**Hand-over note: visit to a subcontract turning shop**

The shop turns steel shafts, flanges and hubs in small batches. Its manual lathes tie up one operator each. It wants an enclosed, horizontal two-axis CNC turning centre. We expect to sell 400 a year to shops like this one.

**Work**
- Parts up to 400 mm diameter, 550 mm long and 120 kg, loaded from the front; bar up to 65 mm through the spindle.
- Long shafts supported at the free end with at least 9 kN.
- The operator needs both hands on the part while it is being gripped.
- Roughing cuts to 5 kN, with 350 N m at the spindle for short periods; 2,500 r/min for finishing.
- At least eight tools ready, changed without the operator. Rapid moves of 20 m/min on both axes.
- Diameters held within 0.03 mm through a batch.

**Must accept what the shop owns**
- Chucks with an A2-8 back, 12 inch size.
- MT5 centres.
- 25 x 25 mm tool shanks and 50 mm boring bars.

**Place**
- No more than 3,500 mm long, 2,400 mm deep and 2,400 mm high, service doors shut, controls in any position.
- No more than 5,500 kg, filled.
- Work axis 900 to 1,200 mm above the floor and within 500 mm of the front face.
- 400 V three-phase, 30 kVA at most. There is no compressed air at the site.

**Duty and surroundings**
- Two shifts, flood coolant, hot steel chips, shop air up to 35 °C.
- It must meet EN ISO 23125 for the safety of turning machines.

Processes and suppliers are open.

---

**What the cut asks of the machine**

The 5 kN cut governs, not the 120 kg part, which weighs 1.2 kN. Tools of either hand are used, so the cut may press the slides down or lift them. A tool tip 230 mm from the turret's axis also twists the turret with 5 kN x 0.23 m = 1.15 kN m.

**Design decisions**

1. **Slides on a 30 degree slope, behind the work.** A flat bed would let chips lie on the covers. At 60 degrees they would fall better, but the cross slide and turret, some 370 kg by estimate, would pull down the slope with 3.1 kN. At 30 degrees they pull with 1.8 kN. The X drive gives about 4.8 kN (8.6 N m x 2π / 0.01 m x 0.9), so 3.0 kN remains for feeding uphill instead of 1.7 kN. The X motor has a brake, because the slide would otherwise run down.

2. **Plain box ways.** Rolling guides would carry the load with less friction, but they damp interrupted cuts less. Two PTFE liners of 520 x 88 mm carry the saddle. With the cross slide and turret it weighs some 720 kg by estimate, or 6 kN square to the slope; with the 5 kN cut the mean is 11,000 / 91,520 = 0.12 MPa. The cross slide and turret press down with only 3.1 kN, less than a lifting cut, so keepers run under all feed ways. Peelable shims set their play to 0.01 mm, and taper gibs set the side play.

3. **A way cover in two stages.** The saddle carries one stainless cover that slides behind the headstock. At the chuck end of travel, its right end stops about 390 mm short of the bed's end wall. A longer single cover would close that gap but push the machine to about 3,460 mm, nearly the whole allowance. Instead a second stage telescopes under the cover, and still laps it by 24 mm there.

4. **A spindle sized from the bar outward.** Bar of 65 mm passes a draw tube of 78 mm bore and 88 mm outside, inside a 91 mm spindle bore. The chuck cylinder pulls up to 59 kN at 40 bar. At the thread root the tube has about 970 mm², so it sees 61 MPa. The front bearings have 140 mm bores: a double-row roller bearing for radial load and an angular contact pair for thrust.

5. **A belt between motor and spindle.** Coupled directly, the 18.5 kW short-term rating at 750 r/min gives 236 N m, too little. Pulleys of 238 and 140 mm raise it 1.7 times to 400 N m. At 2,500 r/min the motor turns 4,250 of its 6,000 r/min.

6. **A ten-station turret whose disc stays in place.** With a two-piece toothed coupling the disc would have to lift past 4 mm of tooth engagement at every change, opening the gap behind it to chips. Here a ring piston withdraws 6 mm and frees the disc to turn. The piston's annulus, 224 over 182 mm, gives 13,390 mm² x 4 MPa = 53.6 kN. The cut's twist tries to part the 60 degree teeth with about 17 kN in all. A servo turns the disc through 15:1 spur gears.

7. **A tailstock towed by the saddle.** A screw and motor of its own would be used only at set-up. A pin couples the tailstock to the saddle, which moves it up to 650 mm; two M20 bolts clamp it. The quill's 100 mm stroke serves each part. Its 63 mm cylinder needs 29 bar for 9 kN.

8. **One 40 bar oil supply** works chuck, quill and turret clamp. Pedals leave both hands free, and check valves hold chuck and quill if the pump stops.

9. **Chips and coolant fall forward.** Stepped aprons lead them into a slotted drawer above a 130 litre tank on castors. The door locks during a cycle. Its pane, 3 mm of glass laminated with 12 mm of polycarbonate, laps the opening by 25 mm.

**How the pieces are made at 400 a year**

- **Bed, headstock, saddle, cross slide, turret housing, tailstock:** sand-cast GJL-300, then milled. They need draft, rounded pockets and openings that hold the cores. The bed has 30 mm walls; its ways are hardened and ground.
- **Spindle and turret gears:** 20MnCr5, case hardened; the gear teeth are hobbed.
- **Coupling rings, clamp piston, quill:** 31CrMoV9, nitrided and ground.
- **X rails, turret disc, tool holders:** 42CrMo4, machined; the rails are also hardened and ground.
- **Guards:** DC01, 2 mm, or 3 mm for door, skirts, roof and the walls at both ends of the work zone; laser cut, bent and powder coated, with inside radii equal to the thickness. Sliding covers and aprons are stainless 304.
- **Tanks:** S235, cut, bent and welded.

**Bought:** chuck and cylinder, motors and drives, ball screws, bearings, CNC unit, pumps, valves, drag chain, switchgear, locks and pane.

**Order of assembly**

1. Level the bed; fit saddle, Z drive, rails, cross slide and X drive. Set keepers and gibs.
2. Fit the way covers, then the tailstock.
3. Build the turret aside and bolt it on.
4. Build the headstock aside, grinding its spacers to set the bearings. Swing it about its pin until the spindle is parallel to the ways, then bolt it down.
5. Add motor, belt, bulkhead, aprons, chuck cylinder and chuck.
6. Add hydraulic unit, drag chain and cabinet; wire them. Fit the turret's hood after its lines.
7. Fit end wall, chip pan, guards, door and console. Roll in the tank and push in the drawer.

**Check against the brief**

- Diameter 400 mm: met for turning. The tool tip reaches a radius of 235 mm, and a 400 mm part clears the X rails by 45 mm. A part wider than the 304 mm chuck has to be gripped on a smaller diameter or in its bore. Facing 400 mm down to the centre needs the neighbouring stations free of long boring bars, whose axes lie only 142 mm from the tool tip.
- Length 550 mm: met, 639 mm from the jaws' front; the door opens 620 mm.
- Part of 120 kg: to be tested.
- Bar 65 mm: missed for bars over 1.1 m. The passage is 78 mm, and a shorter bar, put in once the cover behind the chuck cylinder is unscrewed, turns with the cover back on. A longer bar turning in the open can whip, so a guide tube must take the cover's place, within the 3,500 mm allowed, and a switch must stop the spindle when neither is fitted. The tube's stand, its liners for thin bars and the switch's place have to be worked out; about 560 mm of length is free behind the hood.
- Support of 9 kN: the cylinder gives it at 29 of 40 bar; whether the hand-tightened clamp holds the tailstock against it is to be tested.
- Both hands free: met, a pedal works the chuck.
- Cut of 5 kN: the turret clamp holds its twist; chatter is to be tested.
- Torque 350 N m: the motor's short-term rating gives 400 N m; whether the belt carries it is to be tested.
- 2,500 r/min: met by the drive; bearing temperature is to be tested.
- Eight tools: met, ten.
- Rapids of 20 m/min: met at the servo motors' rated 2,000 r/min, with 10 mm lead.
- 0.03 mm through a batch: to be tested.
- A2-8, MT5, 25 mm shanks, 50 mm bars: met.
- Length: met, 3,106 mm over motor hood and drain plugs.
- Depth: met, about 2,130 mm with the operator panel swung out.
- Height: met, 2,140 mm to the signal tower's top.
- Mass: about 4,870 kg filled, by estimate; to be weighed.
- Work axis: met, 1,047 mm high and 415 mm behind the front.
- Supply: not yet shown. 39 A x 400 V x √3 = 27 kVA, against 30 kVA, but the currents of drives, pumps and cooler have to be added up with the spindle at 18.5 kW, and then measured. No air is used.
- Two shifts, flood coolant, hot steel chips, and 35 °C with the cabinet's 500 W cooler: to be tested.
- EN ISO 23125: not met until the guide tube for bars and the three switches named in this note are added, which must be done before release; the rest is to be tested.

**Trade-offs I accept**

- The aprons are fixed and do not follow the tailstock, so its ways rely on wipers.
- The tailstock is coupled and clamped by hand. A forgotten clamp or pin could free a turning shaft, so one switch must stop the spindle when the quill nears full stroke, and another must block the cycle while the pin is in. The places of both switches, and cables that follow the tailstock, have to be worked out. The throttled quill pushes a loose tailstock back at 20 mm/s, so with the quill in use the controller starts the spindle only 5 s after the door has locked, the time that a full stroke takes.
- Chips are emptied by hand, and the drawer needs about 1.8 m of free floor on the right. The chips are hot and sharp, so by the first delivery a trolley at the drawer's height must carry and tip it. Its tipping gear has to be worked out for the weight of a full drawer. The model still lacks this trolley, the guide tube for bars and the three switches.
- The pedals must be set aside, the coolant pump unplugged, its hose taken off, the quill's two hoses lifted over the pump and two skirt screws undone before the tank rolls out.

design.py (build123d, millimetres) builds the pieces and their assembly, and ends with product, the parts list, where each made piece names the folder of its shop programs. Part 1 of 11:

FILE: design.py
"""Two-axis slant-bed CNC turning centre with a 12 inch power chuck, ten-station turret and tailstock."""

import math
from typing import NamedTuple

from build123d import *


# ---------------------------------------------------------------- main sizes
CENTRE_Y, CENTRE_Z = 415, 1047  # spindle axis
SLANT_ANGLE = 30  # on the slant, u runs up the X axis from the spindle axis and w stands square to it
PLAY = 0.05  # of spigots and the tailstock's ways
KEEPER_PLAY, KEEPER_SHIM = 0.01, 0.5  # under each way, as set by the pack of foils on its keeper
GUIDE_PLAY = 0.015  # at each side face of a feed axis, as its gib is set
NIP = 1  # gap under a bearing's retainer, so that its screws clamp the outer rings
SHEET = 2  # guards; every inside bend radius is one thickness
HEAVY_SHEET = 3  # the chip pan, the door, and the skirts, roof and header that carry door and console
LIP = 30  # flange that takes screws
DRAFT, POCKET_DRAFT = 1.5, 2  # of castings, in degrees
EDGE = 0.5  # chamfer on turned edges
EYE_BOSS = 42  # cast boss for an eye bolt
SLEEVE = (13, 25, 90)  # a post on an M12 screw: bore, outside and height
SNUG, TIGHT = 0.02, 0.01  # on the diameter: a shaft under a sliding hub, or over a bearing's bore

# Enclosure
LENGTH, REAR, TOP = 2740, 1630, 1720
SILL, SEAM, HEM = 762, 461, 150  # top of the upper skirt, joint of the skirts, lower edge
MID, SIDE, SIDE_LOW = 700, 1200, 505  # depth of the front covers; depth and lower edge of the right side
SILL_DEPTH, COVER_PASS = 100, 95  # the flanges at the sill's height end short of the Z cover
COVER_TOP = 1632
HEAD_LEFT, HEAD_RIGHT, HEAD_FRONT = 10, 790, 70
END_FRONT = 20
LEG_LEFT, LEG_RIGHT = 2595, 2747  # the lower skirt's leg in front of the level gauge
SEAM_GAP, SKIRT_STAY_XS, SKIRT_STAY = 2, (520, 1250, 2000), 5  # the lower skirt rolls out with the coolant tank
BAY_FLOOR_Z, BAY_HOSE_XS, BAY_HOSE_Y = 515, (2680, 2640), 360  # shuts the bay that the Z cover runs into
HATCH = (40, 330, 485, 640)  # left, right, bottom, top
HATCH_PIVOT = 10  # behind the face and above the lower edge
GAUGE_X, GAUGE_ZS, GAUGE_BLANK_Z, GAUGE_HOLE = 86, (1061, 973), 885, 63
HEAD_FRONT_OPENING = (300, 700, 860, 1500)
SIDE_OPENING = (130, 630, 830, 1560)  # service openings in both end faces: front, rear, bottom, top
REAR_OPENING = (1200, 2200, 1020, 1600)
ROOF_OPENING = (1150, 2250, 1285, 1550)
PANEL_LAP = 22  # of a service panel over its opening
MOTOR_HOOD = (-330, 415, 805, 280, 700)  # end, front, rear, bottom, top
CYLINDER_HOOD, CYLINDER_OPENING = (-160, 245, 585, 704, 1240), (263, 567, 833, 1222)
HEADER_Y, HEADER_Z, ROOF_LIP_Z = 775, 1620, 1668
TOWER_AT = (2660, 760)
LAMP_Y, LAMP_Z, LAMP_LENGTH, LAMP_D, LAMP_RISE = 405, 1546, 370, 40, 32
LAMP_HOOD, LAMP_LIP = (845, 200, 690, 1588), 20  # outer face, front, rear and top
LAMP_TAB, LAMP_BAFFLE = (535, 585, 1533), (866, 1598, 1624)  # the tab's span and lower edge; the baffle's corner and top
PEDAL_XS, PEDAL_Y = (1010, 1558), -190
TREADLE_PIVOT, TREADLE_SWING, PEDAL_SPRING_Y, PEDAL_SPRING_SPAN = (146, 34), 8.7, 90, (4, 30)

# Door
DOOR_LEFT, DOOR_RIGHT, DOOR_TRAVEL, DOOR_REAR = 140, 980, 620, 696
WINDOW = (410, 744, 1059, 1480)
PANE_SPAN, PANE_LAP, FRAME_DEPTH, FRAME_WIDTH = (3, 18), 25, 20, 46  # behind the door's skin
HANDLE_X, HANDLE_Z, HANDLE_SPAN = 886, 1065, 300
ROLLER_XS, ROLLER_D, HANGER_DEPTH = (260, 860), 30, 26
DOOR_RAIL, DOOR_RAIL_LEFT, DOOR_RAIL_LENGTH, DOOR_RAIL_PITCH = 10, 170, 1428, 340
DOOR_LOW, DOOR_HEM, SILL_KEEPER, SILL_KEEPER_Y = SILL + 5, 21, (20, 12, 3), 27  # the door's hem runs under an angle on the sill
DOOR_KEY_Y, DOOR_KEY_Z = 676, 1680

# Console and pendant
CONSOLE_LEFT, CONSOLE_RIGHT, CONSOLE_CHAMFER = 1600, 2350, 30
CAP_LOW, CAP_TOP, CAP_PEAK = 1692, 1738, (2195, -115)
NICHE_LEFT, NICHE_KNEE, NICHE_DEPTH, LEDGE_Z = 1655, 2160, 125, 1092
PIVOT_AT, PIVOT_D, PIVOT_BORE, PENDANT_ANGLE, PENDANT_SWING, PENDANT_STOP_R = (1722, 20), 25, 20, 8, 70, 40
PIVOT_MOUTHS = 1.5, 2  # radii at the foot and the head of the bore, which the cables slide over
PENDANT_LEFT, PENDANT_RIGHT, PENDANT_FRONT, PENDANT_BACK, PENDANT_HEIGHT = -30, 478, -57, 53, 590
UNIT_X, UNIT_WIDTH, PORT_ZS = 222, 400, (240, 415)
CNC_Z, CNC_HEIGHT, KEYBOARD_Z, KEYBOARD_HEIGHT = 420, 220, 192, 230

# Bed
BED_LEFT, BED_RIGHT, BED_FRONT, BED_BACK, BED_SOLE, BED_WALL = 270, 2420, 370, 1220, 60, 30
TUNNEL_LEFT, TUNNEL_RIGHT, TUNNEL_TOP = 1150, 1800, 300
BED_BAYS = ((300, 722), (744, 1120), (1144, 1464), (1486, 1806), (1830, 2390))
CORE_HOLE_XS, CORE_HOLE_Z = (530, 1020, 1304, 1646, 1970, 2250), 720
FOOT_XS, FOOT_INSET = (365, 1040, 1910, 2325), 45
WAY_W, DECK_W, TROUGH_W, TROUGH_HALF = -400, -480, -540, 105
Z_WAYS, Z_WAY_THICK, Z_WAY_SPAN = ((120, 210), (560, 650)), 40, (950, 2230)
TAIL_WAYS, TAIL_WAY_THICK, TAIL_WAY_LEFT = ((-330, -260), (-90, -20)), 35, 1160
APRON_SEAMS, APRON_LAP, APRON_STEP, APRON_WIPER = (757, 1044, 1144), 20, 8, (10, 8)  # the wiper's width under its apron, and beyond it
APRON_TOPS, APRON_FRONT, APRON_FOOT = [WAY_W - 1 + k * APRON_STEP for k in (2, 1, 0)], -296, -326
CHIP_WINDOW, CHIP_WINDOW_XS = (160, 40), range(1310, 2311, 200)  # length and height, under the lower tailstock way
PAD_FRONT, PAD_Z = 210, 700  # headstock seat
MOTOR_LUG_YS, CABINET_PAD_XS = (360, 760), (330, 870)
MOTOR_LUG, CABINET_PAD = (25, 135), 30  # half width and half height; half width
CABINET_PAD_ZS = ((485, 720), (830, 895))  # the leak oil hose falls between them
Z_UNDERCUT, TAIL_UNDERCUT, SCREW_WALL, SCREW_PASSAGE = 28, 25, 60, 96
RIB_HOLE, RIB_HOLE_AT, CORE_HOLE, BAR_HOLE, BAR_HOLES = 220, (950, 520), 150, 120, ((600, 190), (2118, 190))
FOOT_THREAD, FOOT_FLOOR, FOOT_POCKET = 30, 110, (52, 88, 248)  # the pocket's half width, depth and top
NUT_SEAT = (38, 76, 40)  # milled in that pocket's floor: half width, depth and height

# Headstock; z of spindle parts is measured from the nose's flange face
WALL_X, HEADSTOCK_LEFT, NOSE_X = 750, 300, 785
SPINDLE_BORE, SPINDLE_END = 91, -690
NOSE_TAPER, NOSE_HEIGHT, NOSE_ANGLE, NOSE_FLANGE, NOSE_CIRCLE, NOSE_BUTTON = 139.719, 16, 7.125, 210, 171.4, 23.8  # A2-8
FRONT_ROLLER, FRONT_THRUST, REAR_ROLLER = (140, 210, 53), (140, 210, 33), (130, 200, 52)  # NN3028K, 7028, NN3026K
ROLLER_TAPER, FRONT_SPACER, THRUST_SPACER, FRONT_NUT_WIDTH = 1 / 12, 6, 10, 28
FRONT_ROLLER_Z, THRUST_Z, REAR_ROLLER_Z = -100, -143, -455
FRONT_NUT_Z, ENCODER_Z, PULLEY_Z, CYLINDER_Z = -186, -530, -625, -700
ENCODER_WIDTH, ENCODER_HEAD, ENCODER_FOOT = 20, 16, 15  # the foot centres the head on the ring
SPINDLE_PULLEY, MOTOR_PULLEY, PULLEY_WIDTH, GROOVES, GROOVE_PITCH = 238, 140, 95, 6, 15  # SPA
MOTOR_X, MOTOR_Y, MOTOR_Z, MOTOR_PLATE = 125, 560, 490, 25
CHUCK_D, CHUCK_LENGTH, DRAW_STROKE, WEDGE_ANGLE = 304, 120, 23, 13
DRAW_TUBE_D, DRAW_TUBE_BORE, DRAW_TUBE_SPAN = 88, 78, (-735, 60)
HOOK_R, HOOK_Z = 59, 80  # middle of a master jaw's wedge hook
MASTER_SPAN, MASTER_HALF, MASTER_BACK, MASTER_RIB = (80, 149), 22, 60, (28, 72, 92)  # the guide rib's half width, back and front
JAW_SPAN, JAW_HALF, JAW_Z, JAW_HEIGHT, JAW_SCREW_RS = (16, 145), 25, CHUCK_LENGTH + 2, 52, (94, 124)
SERRATION, JAW_SLOT, T_SLOT, T_NUT_LENGTH = 1.5, 21, (30, 93, 106), 56  # jaw 12 in; the T-slot's width, floor and roof
CYLINDER_D, CYLINDER_BORE, CYLINDER_ROD, CYLINDER_JOURNAL, DRAW_PISTON_SPAN = 218, 170, 100, 125, (-736, -716)
DISTRIBUTOR_D, DISTRIBUTOR_SPAN, CHUCK_PORT_ZS, CHUCK_PORT_R = 185, (-868, -785), (-808, -842), 100
DOG_D, DOG_Z, DOG_THICK = 150, -887, 6  # the disc on the draw piston that the chuck's two switches read
COLLECTOR_END, COLLECTOR_BORE, COLLECTOR_RECESS, BAR_PASSAGE = -922, 158, 20, 82
SWITCH_TURNS, SWITCH_STROKES, SWITCH_SLOT, SWITCH_WALL, SWITCH_NUT = (0, -90), (0, DRAW_STROKE / 2), (-906, -884), 5, (12, 17, 6)  # open; gripping, set to the work
HEAD_BARREL, HEAD_FLANGE, FIN_D, FIN_XS, HEAD_PASSAGE = 280, 330, 316, range(351, 640, 32), 192
HEAD_COLUMN, HEAD_LEDGES, HEAD_FOOT, HEAD_FOOT_THICK = (-135, 130), (-151, 146), (-200, 192), 45  # front and rear, from the axis
HEAD_EYE, HEAD_PIN, ALIGN_X, ALIGN_BLOCK = (527, 170), (715, -174), 370, (120, 40, 36)
TENSION_BLOCK = (95, 40, 20)
SPINDLE_PILOT, PILOT_LENGTH, ADAPTER_END, ADAPTER_SCREW_Z = 116, 10, CYLINDER_Z + 45, CYLINDER_Z + 35  # centres the cylinder's adapter
SPINDLE_THREADS = ((120, SPINDLE_END + PILOT_LENGTH + 5, PULLEY_Z - 2), (140, FRONT_NUT_Z - FRONT_NUT_WIDTH + 1, FRONT_NUT_Z + 2))  # pitch 2
PULLEY_KEY, MOTOR_KEYWAY, MOTOR_SHAFT, MOTOR_HUB = (20, 57.5, 69.9, PULLEY_Z + 8, PULLEY_Z + 88), (14, 27.8), 48, 77  # DIN 6885
COVER_SEAL_Z, DRAIN_GROOVE_Z, ADAPTER_SPIGOT, DRAW_THREADS = -41, -23, 130, (35, -25)
NOSE_THICK, NOSE_STEP, COVER_NIP = 28, 192, 0.02  # A2-8 flange, and the labyrinth's step behind it
MOTOR_PLATE_BOX, MOTOR_SPIGOT, TAKE_UP_SLOT = (-230, 230, -160, 160), 230, (58, 18)
GUARD_LEFT, GUARD_FLOOR, GUARD_TOP, GUARD_LUG = 14, 300, CENTRE_Z + HEAD_BARREL / 2, (30, 4)  # the belt guard, and the square and thickness of a lug
GUARD_FRONT, GUARD_BACK = ((294, GUARD_FLOOR), (294, 800), (274, 900), (274, GUARD_TOP + SHEET)), ((532, GUARD_TOP), (610, 730), (800, 705), (800, GUARD_FLOOR))

# Saddle and cross slide
SADDLE_X, TURRET_U = 1580, 390
Z_TRAVEL, X_TRAVEL, OVERTRAVEL, LEAD = (-330, 350), (-190, 75), 5, 10  # the stored limits, and the way on from there to the buffers
Z_RANGE, X_RANGE = ((low - OVERTRAVEL, high + OVERTRAVEL) for low, high in (Z_TRAVEL, X_TRAVEL))
SADDLE_LEFT, SADDLE_RIGHT, SHOE_HALF, SADDLE_LOW, SADDLE_HIGH, SADDLE_W = -220, 174, 260, 50, 750, -300
LINER, GIB, GIB_TAPER, GIB_RIB, GIB_SHIM = 2, 14, 0.01, 34, 18  # each 1 mm ring taken from under a gib's head closes its guide by 0.01
GIB_SCREW, GIB_SHORT = (GIB_SHIM + 8, 21, -16), GIB_SHIM + 2
STRIP_WIDTH, STRIP_PITCH, Z_KEEPER_SPAN, X_KEEPER_LAP = 26, 60, (-22, 48), 18  # liners of gibs, shoulders and keepers
Z_KEEPER_US, Z_KEEPER_XS, X_KEEPER_US = (97, 675), (-235, -98, 98, 235), (-135, -45, 45, 135)
RAIL_IN, RAIL_OUT, RAIL_TOP, RAIL_SEAT, RAIL_SCREW_X, RAIL_PITCH = 112, 168, -240, -275, 152, 125
SLIDE_HALF, SLIDE_LOW, SLIDE_HIGH, SLIDE_TOP, X_KEEPER_X, X_GIB_LENGTH = 176, -130, 270, -160, 89, 325
SCREW_COVER_W, SCREW_COVER_HALF, SLIDE_CHAMFER, RAIL_CHAMFER = -248, 74, 4, 1
Z_SCREW_U, Z_SCREW_W, X_SCREW_W, Z_BRACKET_X = 370, -460, -290, 926
BRACKET_LENGTH, BEARING_LIP, BUFFER_SPIGOT, RETAINER_CIRCLE = 170, 10, 8, 80
BRACKET_EARS = (70, 20)  # where the milled seats of its screws begin, and their thickness
SERVO_SQUARE, SERVO_SPIGOT, SERVO_CIRCLE, REGISTER_DEPTH = 130, 110, 145, 7  # servo 130
COVER_W, COVER_LOW, COVER_KNEE, COVER_LEAN, COVER_HIGH, COVER_SPAN = -340, 36, 670, 8.5, 1640, (450, 2360)
COVER_LIP, COVER_FLANGE = 18, 20  # stiffen its lower and upper edges
WIPER_GAP, WIPER_BACK, WIPER_LIP, WIPER_PRELOAD, WIPER_TOP = 6, 3, 1.5, 0.4, 1600  # the covers' lip wipers
BEARER_X, BEARER_FEET, COVER_PLATE, SLIDE_STRIP = 850, ((60, 240), (500, 640)), 5, (480, 40, 10)  # carry the cover beside its wiper
STAGE_LEFT, STAGE_LENGTH, STAGE_LOW, STAGE_HIGH, STAGE_RANGE = 2100, 445, 40, 1612, (-119, 191)  # the cover's second stage
STAGE_TOP, STAGE_UNDER, COVER_PAD = -SHEET - WIPER_GAP, -2 * SHEET - WIPER_GAP, (13, 60)  # from the Z cover's face
STAGE_BAR, STAGE_BAR_US, STAGE_BAR_W, STAGE_STOP = (20, 570), (285, 455), -440, (20, 30, 22)
STAGE_BUSH, STAGE_BUSH_FLANGE, STAGE_BUSH_HOLES = (32, 80), (54, 36, 8), 43  # LMH20L
STAGE_RIB_US, LINK_U, LINK_W, STAGE_BUFFER = (245, 495), 505, -421, (8, 25, 25)  # the buffer's bore, outside and length
STAGE_POST, LINK_NOTCH = 20, (304, 748)  # the buffer's axis before the rib; the ends that meet it, on the saddle
SLIDE_COVER_SPAN = (225, 555)
TROUGH_X, TROUGH_FLOOR, STOP_WALL, BUFFER_BAY, RAIL_UNDERCUT, BRACKET_PAD, LUG_CHAMFER = 58, -342, 20, (41, 20), 20, (102, 40), 12
SADDLE_POCKETS, SADDLE_POCKET_US = ((-158, -78, -325), (-58, 58, -366), (78, 154, -325)), ((262, 385), (415, 542))
SADDLE_ROOMS = (((-185, -114), (114, 150)), ((75, 290), (515, 718)), (-376, -328))  # spans in x, in u and in w
SLIDE_POCKETS, SLIDE_FLOOR = (((-158, -104), (-70, 70), (104, 158)), (-85, 150)), -220  # spans in x and in u
SLIDE_ROOMS = ((14, 64, 252, -183), (122, 153, 218, -201))  # span in x, end and roof
Z_LINER, X_LINER, OIL_GROOVE = (2 * SHOE_HALF, 88), (SLIDE_HIGH - SLIDE_LOW, 54), (4, 0.8)  # length and width; width and depth
LINER_HOLE, OIL_INSET, WAY_OIL_RISE, NUT_OIL_RISE, UNION_HEIGHT, METER_OUTLETS = 3, 40, 38, 88, 16, range(25, -26, -10)
SIDE_OIL_INSET, Z_OILED_EDGES, X_OILED_EDGES = 75, ((0, -1), (0, 1), (1, 1)), ((0, 1), (1, -1))  # liner and side, above a strip
SCREW_COVER_LENGTH, SCREW_COVER_THICK, COVER_STRIP, X_WIPER_TOP = 295, 6, (12, 8), 64
GIB_OPENING, GIB_LID = (265, 375, 105, 265), (232, 390, 80, 320)  # in the Z cover, over the gib's head and the wiper
STRETCH_GAP = 1  # at a ball screw's far shoulder: the lock nut stretches it by 0.02, and warm it grows freely

# Turret; z is measured from the disc's face
DISC_X, DISC_FLAT, DISC_THICK, STATIONS = 1255, 190, 95, 10
BORING_STATIONS, FACING_STATION, TOOL_STATIONS = (1, 3, 5, 7, 9), 2, (0, 4, 6, 8)
HOLDER_STATIONS = (*BORING_STATIONS, FACING_STATION)
SHANK, BAR_SEAT, TOOL_R, SLOT_R, CLAMP_ANGLE = 25, 50, 230, 100, 10
COUPLING_D, COUPLING_TEETH, COUPLING_Z, CLAMP_STROKE = 203, 60, 122, 6  # three-piece Hirth coupling
DRUM_D, DRUM_Z, PISTON_D, PISTON_BORE = 280, 112, 224, 182
TURRET_BEARING, TURRET_BEARING_ZS = (70, 110, 20), (146, 465)  # 7014
GEAR_MODULE, INDEX_TEETH, LAY_TEETH, WHEEL_TEETH, PINION_TEETH = 2, 90, 18, 72, 24
LAY_U = GEAR_MODULE * (INDEX_TEETH + LAY_TEETH) / 2
PINION_U = LAY_U + GEAR_MODULE * (WHEEL_TEETH + PINION_TEETH) / 2
CASE_FLOOR, CASE_RIM, CASE_COVER, WHEEL_Z = 485, 556, 20, 534
SIDE_COVER, SIDE_COVER_U, SIDE_COVER_CORNER = (-98, 60, 250, 460), -88, 8
SIDE_PAD = (SIDE_COVER[0] - 8, *SIDE_COVER[1:])
CORD, GROOVE_DEPTH, GROOVE_WIDTH = 3.5, 2.9, 4.8  # O-rings of the clamp cylinder
PISTON_PLAY, PISTON_SEAL_Z, GLAND_SEAL_Z, CLAMP_PORT_ZS = 0.2, 157, 140, (147.5, 169.5)
TURNING_D, TEETH_BORE, GLAND_D, GLAND_SPAN, CYLINDER_FLOOR, DUST_SEAL_Z = 160, 124, 232, (117, 145), 172, 103.5
TURNING_NECK, THRUST_WASHER_SPAN, TURRET_SPACER = 130, (110, 113), 4
CLAMP_SENSOR_ZS, CLAMP_SENSOR_HEIGHT, PORT_R, TURRET_EYE_W = (150, 169), 13, 138, 115
SEAL_LAND, SEAL_LEAD, RELEASE_ROOM = 205, (127, 129.5), 3  # the piston's land for the gland's seal, and its lead-in behind the teeth
DISC_CIRCLE, COUPLING_CIRCLE, COUPLING_DOWEL = 104, 256, (12, 30)  # screws and dowels of the turning and the fixed ring
HOOD_SPAN, HOOD_SEAT, HOOD_FRONT, HOOD_HEM = (125, 750), (93, 250), -28, -95  # over the index motor, sensors and unions
HOOD_TOP = HOOD_SEAT[0] + SLEEVE[2]
HOOD_LINE = [(HOOD_FRONT, HOOD_HEM), (HOOD_FRONT, HOOD_TOP), (200, HOOD_TOP), (318, 45), (274, -67)]
COOLANT_AT, COOLANT_PORT, NOZZLE_Z, HOLDER_NOZZLE_X, NOZZLE = (126, -22), (80, 160), 60, 11, (12, 10)  # on a station; on the housing
BUSH_LEAD = (1.5, 17)  # length and angle of the lead-in for the bush's O-ring, ISO 3601-2
BUSH_D, BUSH_LENGTH, BUSH_SEAL_Z, BUSH_SPRING = 12, 35, 27, (11, 1.2, 16)  # the spring's outside, wire and fitted length
SPOUT_D, SPOUT_KNEE, SPOUT_LENGTH = 6, (206, 20, 32), 20  # a turning station's coolant tube
TURRET_FOOT, TURRET_LEDGES, TURRET_FOOT_THICK = (SLIDE_LOW, 200), (-92, 163), 35
TURRET_BOLT_XS, TURRET_BOLT_US = (-110, 0, 110), (-110, 180)
LEDGE_SPAN, LEDGE_RUN_OUT, FOOT_HEEL, FOOT_REBATE = (-140, 134), 12, 11, (136, 7, 3)  # the rebate's half length, height and depth
CASE_FRONT, CASE_OUTSIDE, CASE_INSIDE, LAY_BUSH, PINION_PASSAGE = 462, (115, 82), (96, 60), (20, 26, 15), 56
INDEX_KEY, LAY_KEY, PINION_KEYWAY = (20, 27.5, 39.9, CASE_FLOOR - 6, CASE_FLOOR + 36), (8, 8.5, 15.8, WHEEL_Z + 1, WHEEL_Z + 19), (8, 14.3)  # DIN 6885
INDEX_FACE, LAY_FACE, WHEEL_FACE, PINION_FACE, BACKLASH = (5, 27), (CASE_FLOOR + 3, CASE_FLOOR + 29), (0, 16), (24, 48), 0.1
SHAFT_PILOT, SHAFT_THREAD, SLOT_ROOT, WEDGE_HEIGHT = 80, (CASE_FLOOR + 25, 530), 3, 22
WHEEL_BORE, PINION_BORE, PINION_HUB = 25, 22, (40, 11)
HOLDER_FRONT, HOLDER_HALF, HOLDER_SEAT, FACING_FLOOR, BAR_SCREW_ZS = 0, 52, 42, 20, (16, 60)
CAP_PROUD = 3  # cap, holders and nozzles all stand behind the turning tools' tips
HOLDER_PIN_AT, HOLDER_PIN_DEPTH = (42, 13), 20  # squares a holder about its hollow dowel
HOLDER_OUTLINE = [(0, -HOLDER_HALF), (48, -HOLDER_HALF), (80, -26), (80, 26), (48, HOLDER_HALF), (0, HOLDER_HALF)]
TIP_Z, INSERT_EDGE, INSERT_THICK, INSERT_NOSE, INSERT_RELIEF, INSERT_HOLE, APPROACH = -7, 12.9, 4.76, 0.8, 7, 5.5, 95  # CCMT 12

# Tailstock; x is measured from the body's front face
TAIL_X, TAIL_TRAVEL, TAIL_LENGTH, TAIL_BASE, TAIL_SEAT_W = 1960, 650, 330, (-60, 410), -340
TAIL_MIDDLE = (TAIL_WAYS[0][1] + TAIL_WAYS[1][0]) / 2
TAIL_HALF, TAIL_RIB, TAIL_CHAMFER = 160, (30, 22), 6  # a guiding rib's width and height
TAIL_CLAMP_X, TAIL_CLAMP_SPAN = -28, 56  # both clamp bolts stand at the door's end
TOW_X, TOW_W, TOW_D, TOW_LENGTH, TOW_STROKE = -100, -322, 20, 110, 45  # the pin by which the saddle tows the tailstock
TOW_SPAN, TOW_HALF, TOW_KNOB_U, TOW_SLOT = (-90, 20), 25, -72, TOW_STROKE + 8
TOW_SOCKET_X = -65  # in the saddle
TAIL_WIPER = (25, -55, 1.5)  # width, lower edge under the way's top, and reach of the lip
TAIL_FOOT_THICK, TAIL_LEDGES, TAIL_WALL, TAIL_DRAFT, TAIL_PAD = 30, (-285, -53), 22, 1, (80, 245, 118)  # the lid's pad: before and under the axis, half height
QUILL_D, QUILL_LENGTH, QUILL_OUT, QUILL_STROKE, QUILL_PLAY, BARREL_R = 100, 340, 35, 100, 0.03, 78
QUILL_KEY_X, QUILL_KEY_SEAT, QUILL_KEY_D, QUILL_KEY_FLANGE, QUILL_SLOT = 135, 71, 20, (42, 6), (12, 44)  # the slot's width and floor
QUILL_BORE, QUILL_THREAD, QUILL_RING_THICK, QUILL_WIPER = 28, (30, 2, 46), 10, (110, 7)
MT5_D, MT5_TAPER, MT5_LENGTH, QUILL_SOCKET, QUILL_PILOT = 44.399, 0.0526, 129.5, 156, (35, 160)

# Tanks and cabinet
TANK_LEFT, TANK_FRONT, TANK_BACK, TANK_LOW, TANK_TOP, TANK_WALL = 480, 125, 360, 30, 255, 3
WING_LEFT, WING_RIGHT, WING_FRONT, WING_BACK, WING_NOSE = 2440, LEG_RIGHT - HEAVY_SHEET, 26, 1190, 2600
LEVEL_X, LEVEL_Z, LEVEL_SPAN = 2662, 129, 106
PUMP_AT, DRAIN_YS, DRAIN_Z = (2612, 1060), (90, 1150), 56
PUMP_OUTLET, PUMP_GLAND, PUMP_EYE = (150, 20, 28), (-120, 0, 100), (70, 148)  # on the pump, whose x points to the front
VALVE_LENGTH, VALVE_LEVER, HAND_HOLE_AT = 54, (62, 58), (2610, 765)  # the lever's reach and height
PAN_LEFT, PAN_RIGHT, PAN_FLOOR, SCREEN_Y = 760, 2530, TANK_TOP + 20, 640
PAN_DRAIN_XS, PAN_DRAIN_Y, PAN_DRAIN_LENGTH, DRAWER_TOP, DRAWER_PLAY = range(820, 2471, 50), 233, 140, 420, 0.5
PAN_WINDOW_SLOTS, PAN_WINDOW_MARGIN = 5, 6  # one window in the pan drains so many slots of the drawer, which slides on the bars between
PAN_HOOK_XS, PAN_HOOK = range(830, 2481, 330), 6
DRAIN_BOSS = (40, 18)
OIL_TANK = (1150, 1800, 1250, 1590, 330, 570)
OIL_RIM, OIL_GASKET, OIL_LID, RIM_WIDTH, OIL_END, BAFFLE_X = 6, 2, 8, 26, 5, 1350
CLEAN_OUT_X, CLEAN_OUT_BORE, CLEAN_OUT_D, CLEAN_OUT_RING, CLEAN_OUT_COVER = 1450, 150, 200, 12, 4  # before the suction strainer
CLEAN_OUT_CIRCLE = (CLEAN_OUT_BORE + CLEAN_OUT_D) / 2
MANIFOLD_SIZE, P_GALLERY, T_GALLERY, WORK_PORT_ZS = (100, 50, 82), (1.25, 13), (23, 50), (56, 29)  # half length, half width and height; y and z
VALVE_PORTS = {"P": (1.25, -10.4), "T": (1.25, 10.4), "A": (-7.55, 0), "B": (9.95, 0)}  # ISO 4401 NG6
MANIFOLD_AT, VALVE_PITCH, POWER_PACK_AT = (1255, 1420), 52, (1640, 1440)
SANDWICH = 40  # height of a sandwich valve, ISO 4401 NG6
GAUGE_TEE, GAUGE_BACK, GAUGE_SOCKET = (36, 15, 26), 30, 48  # length, rise and reach of the branch; behind the panel
PACK_AXIS, PACK_MOTOR_D, PACK_MOTOR_SPAN, PACK_PUMP_SPAN, PACK_PUMP_HALF = 100, 176, (-120, 150), (-270, -170), 55
RADIATOR, RADIATOR_PORT_Y, CASE_DRAIN = (32, 85, 70), 72, (-195, 25, 175)  # the drain cooler's depth, half width and half height
CABINET_RIGHT, CABINET_FRONT, CABINET_BACK, CABINET_LOW = 1002, 1270, 1608, 450
CABINET_DOOR_WIDTH, CABINET_DOOR_HEIGHT, HINGE_SPAN, MULLION, CABINET_SWINGS = 480, 1250, 900, 80, (183, 130)
PLATE_Y, DIN_RAIL_ZS, DRIVE_Z = 1300, (1050, 830, 620), 1450
SPINDLE_DRIVE_SIZE, SERVO_DRIVE_SIZE, DRIVE_FLANGE = (260, 400, 260), (110, 260, 200), 18
SPINDLE_SHIELD, SERVO_SHIELD = (110, 219), (80, 160)  # the plate that takes a drive's cables and their screens: under its case, and before the mounting plate
POLE, DEVICE_HEIGHT, COMB_DEPTH, COMB_PIN = 18, 85, 12, (4, 11, 1.5)  # of breakers and contactors; the pin's width, length and thickness
TERMINAL_PITCH, TERMINAL_COUNT, TERMINAL_BLOCK = 6.25, 96, 8  # the wires of a block go up to the duct together
REACTOR_AT, REACTOR_LIMBS = (820, 1500), (-60, 0, 60)

# Cable ways
CHAIN_Y, TRAY_Z, RISER_Y, ROOF_PASS = 1380, 902, 1245, (1875, 1692)
DUCT_WIDTH, DUCT_HEIGHT, DUCT_PITCH, DUCT_SLOT, DUCT_ZS, DUCT_RISER = 40, 80, 25, 10, (1160, 940, 730), 421  # slotted duct in the cabinet
POWER_LANE, CONTROL_LANE = 22, 60  # 400 V lies on the duct's floor, 24 V under its cover
GROMMET_HOLE, ENTRY_HOLE, ENTRY_PITCH, ENTRY_BORES, GLAND_BORE = 32, (112, 24), 17, (7.5, 7.5, 7.5, 7.5, 10, 10), 22.5
TIE_BAR, TIE_FOOT, TIE_SLOT = (150, 12, 17), 24, (4, 10)  # span, width and height of a bar that lines are tied to; a slot for a tie
ROOF_DUCT, LAMP_NOTCH_X = (200, 2300, 1145, 1258, 1657), 705
HOSE_TRAY, TRAY_TIE_X, TRAY_TIE_YS = (90, 720, 1140, 1153, 1198), 68, (1110, 750)  # right, front, rear, bottom and top
OILER_TIE = (240, 360)  # on a tongue of the outrigger that reaches down past the bed
LEAK_HOSE, CHAIN_ARM_X = 32, -75
MAST_X, MAST_SPAN, MAST_KNEE, MAST_TIE_ZS = 1375, (1335, 1405), 40, (1215, 1400)  # the chain arm's upright, beside the slide cover's travel
MAST_EAR = (1440, 1424)  # its edge, and the tie of the X motor's cables
ELBOW_R, ELBOW_D, ELBOW_BORE, ELBOW_SEAL, ELBOW_MOUTH, ELBOW_SCREWS = 70, 46, 36, 29, (52, 20), 64  # fitting for conduit 36
SOCKET_HEIGHT = 12  # of a round socket on a bought unit

CHAIN_INSIDE, CHAIN_OUTSIDE = (25, 103), (35, 119)  # height and width of the drag chain
CHAIN_R, CHAIN_PITCH, CHAIN_LINKS, CHAIN_BRACKET, CHAIN_HOLE_Y = 100, 46, 7, 40, 45  # links in each straight run
CHAIN_RUN, CHAIN_HEIGHT = CHAIN_LINKS * CHAIN_PITCH, 2 * CHAIN_R + CHAIN_OUTSIDE[0]
CHAIN_ARM_Z = CHAIN_HEIGHT + 12  # top of the moving end's bracket, over the tray
CHAIN_WALL, CHAIN_COMB, COMB_PITCH = (CHAIN_OUTSIDE[0] - CHAIN_INSIDE[0]) / 2, (-64, -40, 8.5, 11.5), 10  # each end has a comb to which the lines are tied singly: its span, and its faces from the chain's outside
CHAIN_LANES = dict(zip(("oil", "coolant", "turret clamped", "release", "turret released", "clamp", "turret encoder", "turret motor", "X encoder", "X motor"), range(-45, 46, COMB_PITCH)))

# Cabinet cooler
COOLER_SIZE, COOLER_SCREWS = (280, 550, 210), (250, 510)
COOLER_PORT, COOLER_PORT_Y = (200, 120), 154  # the air's two openings, above and below the middle

# Cam locks
LOCK_D, LOCK_FLATS, LOCK_LENGTH, LOCK_PLUG = 19, 16, 20, 13
LOCK_HEAD, LOCK_NUT, LOCK_KEYWAY = (23, 2.5), (22, 3), (2.3, 7.8, 16)
LOCK_CAM, LOCK_RAMP = (45, 16, 4), (6, 3)  # the ramps draw a door onto its seal

# Grease nipples
NIPPLE_SIZE = (5.5, 7, 3, 10.5)  # length of the thread, across flats, height of the hexagon and of the head

SIN, COS = math.sin(math.radians(SLANT_ANGLE)), math.cos(math.radians(SLANT_ANGLE))
RIGHT, LEFT, BACK, FRONT, UP, DOWN = (1, 0, 0), (-1, 0, 0), (0, 1, 0), (0, -1, 0), (0, 0, 1), (0, 0, -1)
UPHILL, DOWNHILL, OFF_SLANT, INTO_SLANT = (0, COS, SIN), (0, -COS, -SIN), (0, -SIN, COS), (0, SIN, -COS)


class Feed(NamedTuple):
    """A ball screw drive along z, with the motor bracket's seat at z = 0 and the motor below."""

    d: float
    length: float  # to the far shoulder
    bearing: tuple
    nut_z: float  # seat of the nut's flange
    nut: tuple  # body, length, flange, flange thickness, flats, hole circle
    nut_angles: tuple
    housing: float  # length of the nut's housing
    buffer: tuple  # diameter of its foot, and its length
    lug: tuple  # that housing's half width, depth under the screw and distance from the slide's end
    cap: tuple  # outside and screw circle of the far bearings' cap


Z_FEED = Feed(40, 913, (30, 62, 16), 414, (63, 83, 93, 14, 70, 78), (15, 45, 135, 165, 195, 225, 315, 345), 70, (80, 65), (55, 48, 20), (88, 74))  # ball nut 40, 7206
X_FEED = Feed(32, 670, (25, 52, 15), 132, (50, 77, 80, 12, 62, 65), (0, 45, 135, 180, 225, 315), 65, (62, 40), (52, 40, 42), (78, 64))  # ball nut 32, 7205


def tan(degrees):
    return math.tan(math.radians(degrees))


def polar(radius, degrees):
    return radius * math.cos(math.radians(degrees)), radius * math.sin(math.radians(degrees))


def slant(u, w, *radius):
    """y and z of a point on the slant."""
    return (CENTRE_Y + u * COS - w * SIN, CENTRE_Z + u * SIN + w * COS, *radius)


def on_slant(y, w, *radius):
    """The point at depth y on the slanted plane w."""
    return (y, CENTRE_Z + (w + (y - CENTRE_Y) * SIN) / COS, *radius)


def cover_line(gap, top):
    """Knee and upper end of a line that runs beside the sliding cover, on the side of the work."""
    y, z = slant(COVER_KNEE - gap * tan((90 + COVER_LEAN - SLANT_ANGLE) / 2), COVER_W + gap)
    return [(y, z), (y - (top - z) * tan(COVER_LEAN), top)]


def on_cover(x, gap, along):
    """A place beside the sliding cover, that far up or down (negative) from its knee; z points behind it."""
    (y, z), way = cover_line(gap, TOP)[0], 90 + COVER_LEAN if along > 0 else SLANT_ANGLE
    return facing((x, y + polar(along, way)[0], z + polar(along, way)[1]), (0, *polar(1, way - 90)))


def facing(point, way, x_dir=None):
    """A place whose z points the given way."""
    return Plane(point, x_dir=x_dir or (BACK if abs(way[0]) == 1 else RIGHT), z_dir=way).location


def circle_of(diameter, count, z, start=0):
    return [(*polar(diameter / 2, start + 360 * k / count), z) for k in range(count)]


def grid(xs, ys, zs):
    xs, ys, zs = (v if isinstance(v, (tuple, list, range)) else [v] for v in (xs, ys, zs))
    return [(x, y, z) for x in xs for y in ys for z in zs]


def about(middle, half):
    return middle - half, middle + half


def spot(place, x=0, y=0, z=0):
    return tuple((place * Pos(x, y, z)).position)


def grown(box, by):
    return box[0] - by, box[1] + by, box[2] - by, box[3] + by


# ---------------------------------------------------------------- places
HOME = Location()  # the bed and the guards are dimensioned from the machine's own datum
ALONG = Plane.YZ.location  # z along the spindle
FLIP, HALF_TURN = Rot(180, 0, 0), Rot(0, 0, 180)
SLANT = Location((0, CENTRE_Y, CENTRE_Z), (SLANT_ANGLE, 0, 0))
FEET = [Pos(p) for p in grid(FOOT_XS, (BED_FRONT + FOOT_INSET, BED_BACK - FOOT_INSET), 0)]

HEADSTOCK = Pos(0, CENTRE_Y, CENTRE_Z)
SPINDLE = Pos(NOSE_X, CENTRE_Y, CENTRE_Z) * ALONG
MOTOR = Pos(MOTOR_X, MOTOR_Y, MOTOR_Z) * ALONG
DRIVE_PULLEY = Pos(NOSE_X + PULLEY_Z, MOTOR_Y, MOTOR_Z) * ALONG
BELT_SPAN = math.hypot(MOTOR_Y - CENTRE_Y, MOTOR_Z - CENTRE_Z)
BELT = SPINDLE * Pos(0, 0, PULLEY_Z) * Rot(0, 0, math.degrees(math.atan2(MOTOR_Z - CENTRE_Z, MOTOR_Y - CENTRE_Y)))
GROOVE_ZS = [PULLEY_WIDTH / 2 + GROOVE_PITCH * (k - (GROOVES - 1) / 2) for k in range(GROOVES)]
THRUST_PAIR = [SPINDLE * Pos(0, 0, THRUST_Z) * turn for turn in (HOME, FLIP)]
NOSE_HOLES = circle_of(NOSE_CIRCLE, 12, 0)[1:]
JAW_ANGLES = (180, 300, 60)
JAWS = [SPINDLE * Rot(0, 0, a) for a in JAW_ANGLES]
CHUCK_SWITCHES = [SPINDLE * Rot(0, 0, turn) * facing((0, CHUCK_PORT_R, DOG_Z - stroke), BACK) for turn, stroke in zip(SWITCH_TURNS, SWITCH_STROKES)]
ALIGNER = Pos(ALIGN_X, CENTRE_Y + HEAD_FOOT[1] + 10, PAD_Z)
TENSIONERS = [Pos(MOTOR_X, y, MOTOR_Z + MOTOR_PLATE_BOX[3]) for y in MOTOR_LUG_YS]
ENCODER_MIDDLE = ENCODER_Z + ENCODER_WIDTH / 2
GUARD_LUGS = [facing((BED_LEFT, y, z), LEFT, out) for y, z, out in ((GUARD_FRONT[0][0] - SHEET, 430, FRONT), (450, GUARD_FLOOR - SHEET, DOWN), *[(GUARD_BACK[-1][0] + SHEET, z, BACK) for z in (350, 670)])]
BAR_COVER_SEAT = facing((CYLINDER_HOOD[0], CENTRE_Y, CENTRE_Z), LEFT)

SADDLE = SLANT * Pos(SADDLE_X, 0, 0)
SLIDE = SADDLE * Pos(0, TURRET_U, 0)
SLIDE_MIDDLE = (SLIDE_LOW + SLIDE_HIGH) / 2
Z_DRIVE = SLANT * Pos(Z_BRACKET_X, Z_SCREW_U, Z_SCREW_W) * ALONG
X_DRIVE = SADDLE * facing((0, SADDLE_HIGH, X_SCREW_W), FRONT)
Z_MOTOR, X_MOTOR = (drive * Pos(0, 0, -BRACKET_LENGTH) * Rot(0, 0, turn) for drive, turn in ((Z_DRIVE, -90), (X_DRIVE, 90)))  # their sockets point uphill and to the left
Z_MOTOR_LENGTH, X_MOTOR_LENGTH, TURRET_MOTOR_LENGTH = 200, 215, 156
Z_LINERS = [SADDLE * Pos(0, sum(way) / 2, WAY_W) for way in Z_WAYS]
Z_KEEPERS = [SADDLE * Pos(0, u, WAY_W - Z_WAY_THICK - KEEPER_PLAY) * turn for u, turn in zip(Z_KEEPER_US, (HOME, HALF_TURN))]
Z_GIB = SADDLE * Pos(SHOE_HALF, Z_WAYS[0][1] + GUIDE_PLAY, WAY_W)
Z_STRIP, X_STRIP = 2 * SHOE_HALF - GIB_SHORT, X_GIB_LENGTH - GIB_SHORT
Z_STRIPS = [SADDLE * facing((0, Z_WAYS[0][0] - GUIDE_PLAY, WAY_W + GIB_SCREW[2]), FRONT), Z_GIB * facing((-Z_STRIP / 2, 0, GIB_SCREW[2]), BACK)]
Z_STRIPS += [keeper * facing((0, Z_KEEPER_SPAN[1] - STRIP_WIDTH / 2, 0), DOWN) for keeper in Z_KEEPERS]
Z_WIPERS = [SADDLE * Pos(0, sum(way) / 2, WAY_W) * turn * Pos(SHOE_HALF, 0, 0) * ALONG for way in Z_WAYS for turn in (HOME, HALF_TURN)]
RAIL_LENGTH = SADDLE_HIGH - SADDLE_LOW - 10
RAILS = [SADDLE * Pos(0, SADDLE_LOW + RAIL_LENGTH / 2, RAIL_SEAT) * turn * Pos(RAIL_SCREW_X, 0, 0) for turn in (HOME, HALF_TURN)]
RAIL_HOLES = [RAIL_PITCH * (k - 2.5) for k in range(6)]
RAIL_PLUGS = [rail * Pos(0, y, RAIL_TOP - RAIL_SEAT) for rail in RAILS for y in RAIL_HOLES]
SADDLE_PLUGS = [SADDLE * Pos(x, Z_KEEPER_US[0], SADDLE_W) for x in Z_KEEPER_XS[1:3]]  # over the keeper's screws in both chip channels
X_LINERS = [SLIDE * Pos(side * (RAIL_IN + RAIL_OUT) / 2, SLIDE_MIDDLE, RAIL_TOP) * Rot(0, 0, 90) for side in (1, -1)]
X_KEEPERS = [SLIDE * Pos(0, SLIDE_LOW + X_GIB_LENGTH / 2, RAIL_SEAT - KEEPER_PLAY) * turn * Pos(X_KEEPER_X, 0, 0) for turn in (HOME, HALF_TURN)]
X_KEEPER_SPAN = (RAIL_IN - GIB_RIB - X_KEEPER_X, RAIL_IN + X_KEEPER_LAP - X_KEEPER_X)
Z_KEEPER_SEAT, X_KEEPER_SEAT = (under - KEEPER_PLAY + KEEPER_SHIM for under in (WAY_W - Z_WAY_THICK, RAIL_SEAT))
KEEPER_SHIMS = [keeper * Pos(x, 0) for keeper in Z_KEEPERS for x in Z_KEEPER_XS] + [keeper * Pos(0, u) for keeper in X_KEEPERS for u in X_KEEPER_US]
X_GIB = SLIDE * Pos(RAIL_IN - GUIDE_PLAY, SLIDE_LOW + X_GIB_LENGTH, RAIL_TOP) * Rot(0, 0, 90)
X_STRIPS = [SLIDE * facing((GUIDE_PLAY - RAIL_IN, SLIDE_LOW + X_GIB_LENGTH / 2, RAIL_TOP + GIB_SCREW[2]), RIGHT), X_GIB * facing((-X_STRIP / 2, 0, GIB_SCREW[2]), BACK)]
X_STRIPS += [keeper * facing((X_KEEPER_SPAN[1] - STRIP_WIDTH / 2, 0, 0), DOWN, BACK) for keeper in X_KEEPERS]
X_WIPER = SLIDE * facing((0, SLIDE_LOW, RAIL_TOP), FRONT)
X_CAP = X_DRIVE * Pos(0, 0, SADDLE_HIGH - SADDLE_LOW)
Z_CAP = Z_DRIVE * Pos(0, 0, Z_FEED.length + 2 * Z_FEED.bearing[2])
X_STOP_U = SADDLE_HIGH - X_FEED.nut_z - X_FEED.housing + X_RANGE[0] - X_FEED.buffer[1]
TROUGH_SPANS = ((SADDLE_HIGH - X_FEED.length + 12, X_STOP_U - STOP_WALL), (X_STOP_U + BUFFER_BAY[1], SADDLE_HIGH + 20))  # the wall between carries a buffer

TROUGHS = [(*about(0, TROUGH_X), *span) for span in TROUGH_SPANS] + [(*about(0, BUFFER_BAY[0]), X_STOP_U, X_STOP_U + 3 * BUFFER_BAY[1])]
Z_BUFFERS = [Z_DRIVE, Z_DRIVE * Pos(0, 0, Z_FEED.length - BEARING_LIP) * FLIP]
X_BUFFERS = [X_DRIVE, X_DRIVE * Pos(0, 0, SADDLE_HIGH - X_STOP_U) * FLIP]
TROUGH_WALL = [(SCREW_COVER_HALF, SADDLE_LOW), (SCREW_COVER_HALF, SADDLE_HIGH - BRACKET_PAD[1], 10), (BRACKET_PAD[0], SADDLE_HIGH - BRACKET_PAD[1]), (BRACKET_PAD[0], SADDLE_HIGH)]
SHOE_SPAN = (Z_KEEPER_US[0] - 22, Z_KEEPER_US[1] + 22)
SCREW_COVER = SADDLE * Pos(0, SADDLE_LOW, SCREW_COVER_W)
COVER_STRIPS = [SCREW_COVER * Pos(x, 0) for x in about(0, SCREW_COVER_HALF - COVER_STRIP[0] / 2)]
APRON_WIPERS = [SLANT * Pos(x, APRON_FRONT + (k + 1) * APRON_STEP, w) for k, (x, w) in enumerate(zip(APRON_SEAMS[1:], APRON_TOPS[1:]))]
SLIDE_STRIPS = [on_cover(x, gap, along) * Rot(0, -90, 0) for x, gap, along in ((BEARER_X, -SHEET, -345), (BEARER_X, -SHEET, 275), (BED_RIGHT, STAGE_UNDER, -345))]
COVER_PADS = [on_cover(COVER_SPAN[1] - 18, -SHEET, along) for along in (-580, -330, -80, 160, 460)]
STAGE_BARS = [SLANT * facing((BED_RIGHT, u, STAGE_BAR_W), LEFT) for u in STAGE_BAR_US]
STAGE_BUSHES = [SLANT * facing((STAGE_LEFT + COVER_PLATE, u, STAGE_BAR_W), RIGHT) for u in STAGE_BAR_US]
STAGE_BAR_FREE = BED_RIGHT - Z_CAP.position.X
STAGE_STOPS = [end * Pos(0, 0, k * STAGE_STOP[2]) for end, rings in ((STAGE_BARS[1] * Pos(0, 0, STAGE_BAR_FREE) * FLIP, 5), (STAGE_BARS[1], 2)) for k in range(rings)]
STAGE_PIN = SLANT * facing((STAGE_LEFT - STAGE_POST, STAGE_RIB_US[1], LINK_W), BACK)

TURRET = SLANT * Pos(DISC_X, TURRET_U, 0) * ALONG
STATION_TURNS = [Rot(0, 0, 180 - 360 * k / STATIONS) for k in range(STATIONS)]  # station 0 points at the spindle
STATION_PLACES = [TURRET * turn for turn in STATION_TURNS]
*HOLDERS, FACING_HOLDER = (STATION_PLACES[k] * Pos(DISC_FLAT, 0, 0) for k in HOLDER_STATIONS)
HOLDER_HOLES = grid(HOLDER_SEAT, about(0, 39), (42, 78))
FACING_SLOT = FACING_HOLDER * facing((FACING_FLOOR + SHANK, 0, (HOLDER_FRONT + DISC_THICK - SLOT_R - DISC_FLAT) / 2), LEFT, UP)
WEDGES = [*STATION_PLACES, FACING_SLOT]
LAYSHAFT = TURRET * Pos(LAY_U, 0, 0)
TURRET_MOTOR = TURRET * Pos(PINION_U, 0, CASE_RIM + CASE_COVER) * Rot(0, 180, 0)
TURRET_PAIR = [TURRET * Pos(0, 0, TURRET_BEARING_ZS[0] + TURRET_BEARING[2]) * FLIP, TURRET * Pos(0, 0, TURRET_BEARING_ZS[1])]
LAY_BUSHES = [LAYSHAFT * Pos(0, 0, CASE_FLOOR) * FLIP, LAYSHAFT * Pos(0, 0, CASE_RIM)]
PISTON_PINS = [TURRET * facing(p, DOWN) for p in circle_of(146, 2, TURRET_BEARING_ZS[0], 90)]
TURRET_DOWELS = [SLIDE * Pos(p) for p in grid((-30, 55), TURRET_BOLT_US[0], SLIDE_TOP)]
TURRET_WASHERS = [SLIDE * Pos(p) for p in grid(TURRET_BOLT_XS, TURRET_BOLT_US, SLIDE_TOP + TURRET_FOOT_THICK)]
COVER_DOWELS = [TURRET * Pos(p) for p in grid(-53, about(0, 91), CASE_RIM)]
DISC_DOWELS = [TURRET * Pos(p) for p in circle_of(DISC_CIRCLE, 2, DISC_THICK, 90)]
RING_DOWELS = [TURRET * facing(p, DOWN) for p in circle_of(COUPLING_CIRCLE, 2, DRUM_Z, 54)]
HOOD_POST = TURRET * facing((0, *HOOD_SEAT), BACK)
HOOD_LUGS = [TURRET * facing((HOOD_FRONT - SHEET, y, CASE_RIM + CASE_COVER), UP, LEFT) for y in about(0, 55)]
COOLANT_BUSH = STATION_PLACES[0] * Pos(*COOLANT_AT, DISC_THICK)  # feeds the station at work
STATION_OUTLETS = [station * facing((DISC_FLAT, COOLANT_AT[1], NOZZLE_Z), RIGHT) for station in STATION_PLACES]
HOLDER_OUTLETS = [holder * facing((HOLDER_NOZZLE_X, COOLANT_AT[1], HOLDER_FRONT), DOWN) for holder in (*HOLDERS, FACING_HOLDER)]
HOLDER_PINS = [station * facing((DISC_FLAT, *HOLDER_PIN_AT), RIGHT) for station in STATION_PLACES]

TAILSTOCK = SLANT * Pos(TAIL_X, 0, 0)
TAIL_CLAMP = TAILSTOCK * Pos(TAIL_CLAMP_X, TAIL_MIDDLE, WAY_W - TAIL_WAY_THICK) * ALONG
TOW_TOP = 2 * TOW_W - TAIL_SEAT_W
TOW_PIN = TAILSTOCK * facing((TOW_X, TOW_SPAN[0] + 2, TOW_W), BACK)
TOW_KNOB = TAILSTOCK * Pos(TOW_X, TOW_KNOB_U, TOW_TOP)
TAIL_RIBS = [(TAIL_WAYS[0][1] + PLAY, TAIL_WAYS[0][1] + TAIL_RIB[0]), (TAIL_WAYS[1][0] - TAIL_RIB[0], TAIL_WAYS[1][0] - PLAY)]
TAIL_CLAMP_NECK = TAIL_RIBS[1][0] - TAIL_MIDDLE - 0.2  # the base's ribs keep a clamp from turning
TAIL_DOWELS = [TAILSTOCK * Pos(x, u, TAIL_SEAT_W) for x, u in ((80, -312), (250, -40))]
TAIL_WIPERS = [TAILSTOCK * Pos(x, sum(way) / 2, WAY_W) * turn * ALONG for way in TAIL_WAYS for x, turn in zip(TAIL_BASE, (HALF_TURN, HOME))]
TAIL_WIPER_LIPS = [TAILSTOCK * Pos(x + 3 * out, sum(way) / 2, WAY_W) * turn * ALONG for x, out in zip(TAIL_BASE, (-1, 1)) for way, turn in zip(TAIL_WAYS, (HOME, HALF_TURN))]
TAIL_STOPS = [TAILSTOCK * Pos(x, TAIL_MIDDLE, DECK_W) for x in (TAIL_BASE[0] - TAIL_TRAVEL - SLEEVE[1] / 2, TAIL_BASE[1] + SLEEVE[1] / 2)]
TAIL_LID = facing((TAIL_X + TAIL_LENGTH / 2, CENTRE_Y - TAIL_PAD[0], CENTRE_Z - TAIL_PAD[1]), FRONT)
QUILL = TAILSTOCK * Pos(-QUILL_OUT, 0, 0) * ALONG
QUILL_RING = TAILSTOCK * facing((0, 0, 0), LEFT)
QUILL_CYLINDER = TAILSTOCK * Pos(TAIL_LENGTH, 0, 0) * ALONG
QUILL_KEY = TAILSTOCK * Pos(QUILL_KEY_X, 0, QUILL_KEY_SEAT)

ROLLER_SEATS = ((HEAVY_SHEET + HANGER_DEPTH, SILL), (DOOR_REAR + HANGER_DEPTH, HEADER_Z))  # y of the hanger's face, z of the rail's seat
ROLLERS = [Pos(x, y, z + DOOR_RAIL + ROLLER_D / 2) for y, z in ROLLER_SEATS for x in ROLLER_XS]
DOOR_RAILS = [Pos(DOOR_RAIL_LEFT, y + 10, z) for y, z in ROLLER_SEATS]
DOOR_STOP = Pos(ROLLER_XS[0] - 20, MID + 13, HEADER_Z)
PANE = facing(((WINDOW[0] + WINDOW[1]) / 2, HEAVY_SHEET, (WINDOW[2] + WINDOW[3]) / 2), BACK)
PANE_BOX = (*about(0, (WINDOW[1] - WINDOW[0]) / 2), *about(0, (WINDOW[3] - WINDOW[2]) / 2))
HANDLE = Pos(HANDLE_X, 0, HANDLE_Z)
DOOR_KEY = Pos(DOOR_RIGHT, DOOR_KEY_Y, DOOR_KEY_Z)
DOOR_SWITCH = Pos(CONSOLE_LEFT + 60, MID, DOOR_KEY_Z)
HATCH_AXIS = Pos((HATCH[0] + HATCH[1]) / 2, HATCH_PIVOT, HATCH[2] + HATCH_PIVOT)
HATCH_HALF = (HATCH[1] - HATCH[0]) / 2
HATCH_LUGS = [HATCH_AXIS * Pos(side * (HATCH_HALF + 7), 0, 0) for side in (-1, 1)]
HATCH_LOCK = facing(((HATCH[0] + HATCH[1]) / 2, 0, HATCH[3] - 30), FRONT, UP)
HATCH_KEEPER = Pos(HATCH_AXIS.position.X - 10, HATCH_PIVOT, HATCH[3] + 10) * Rot(0, 90, 0)  # a third lug, behind which the cam turns
GAUGES = [facing((GAUGE_X, HEAD_FRONT, z), FRONT) for z in GAUGE_ZS]
GRIPS = [facing(p, RIGHT) for p in ((LENGTH + SHEET, 400, 1475), (LENGTH + SHEET, 400, 930), (LENGTH, 200, 688))]
LAMP = facing((WALL_X + 3, LAMP_Y, LAMP_Z), RIGHT)
TOWER = Pos(*TOWER_AT, TOP)
PEDALS = [Pos(x, PEDAL_Y, 0) for x in PEDAL_XS]

PENDANT = Pos(*PIVOT_AT, LEDGE_Z + 3) * Rot(0, 0, -PENDANT_ANGLE)
PIVOTS = [PENDANT * Pos(0, 0, 4), PENDANT * Pos(0, 0, PENDANT_HEIGHT - 4) * FLIP]
CNC_UNIT = PENDANT * facing((UNIT_X, PENDANT_FRONT, CNC_Z), FRONT)
KEYBOARD = PENDANT * facing((UNIT_X, PENDANT_FRONT, KEYBOARD_Z), FRONT)
STOP_BUTTON = KEYBOARD * Pos(-153, 76, 5)
GREEN_BUTTONS = [KEYBOARD * Pos(x, y, 5) for x, y in ((-167, 26), (-138, -92), (164, 90))]
RED_BUTTONS = [KEYBOARD * Pos(x, y, 5) for x, y in ((-172, -92), (134, 90))]
BLUE_BUTTON = KEYBOARD * Pos(-135, 26, 5)
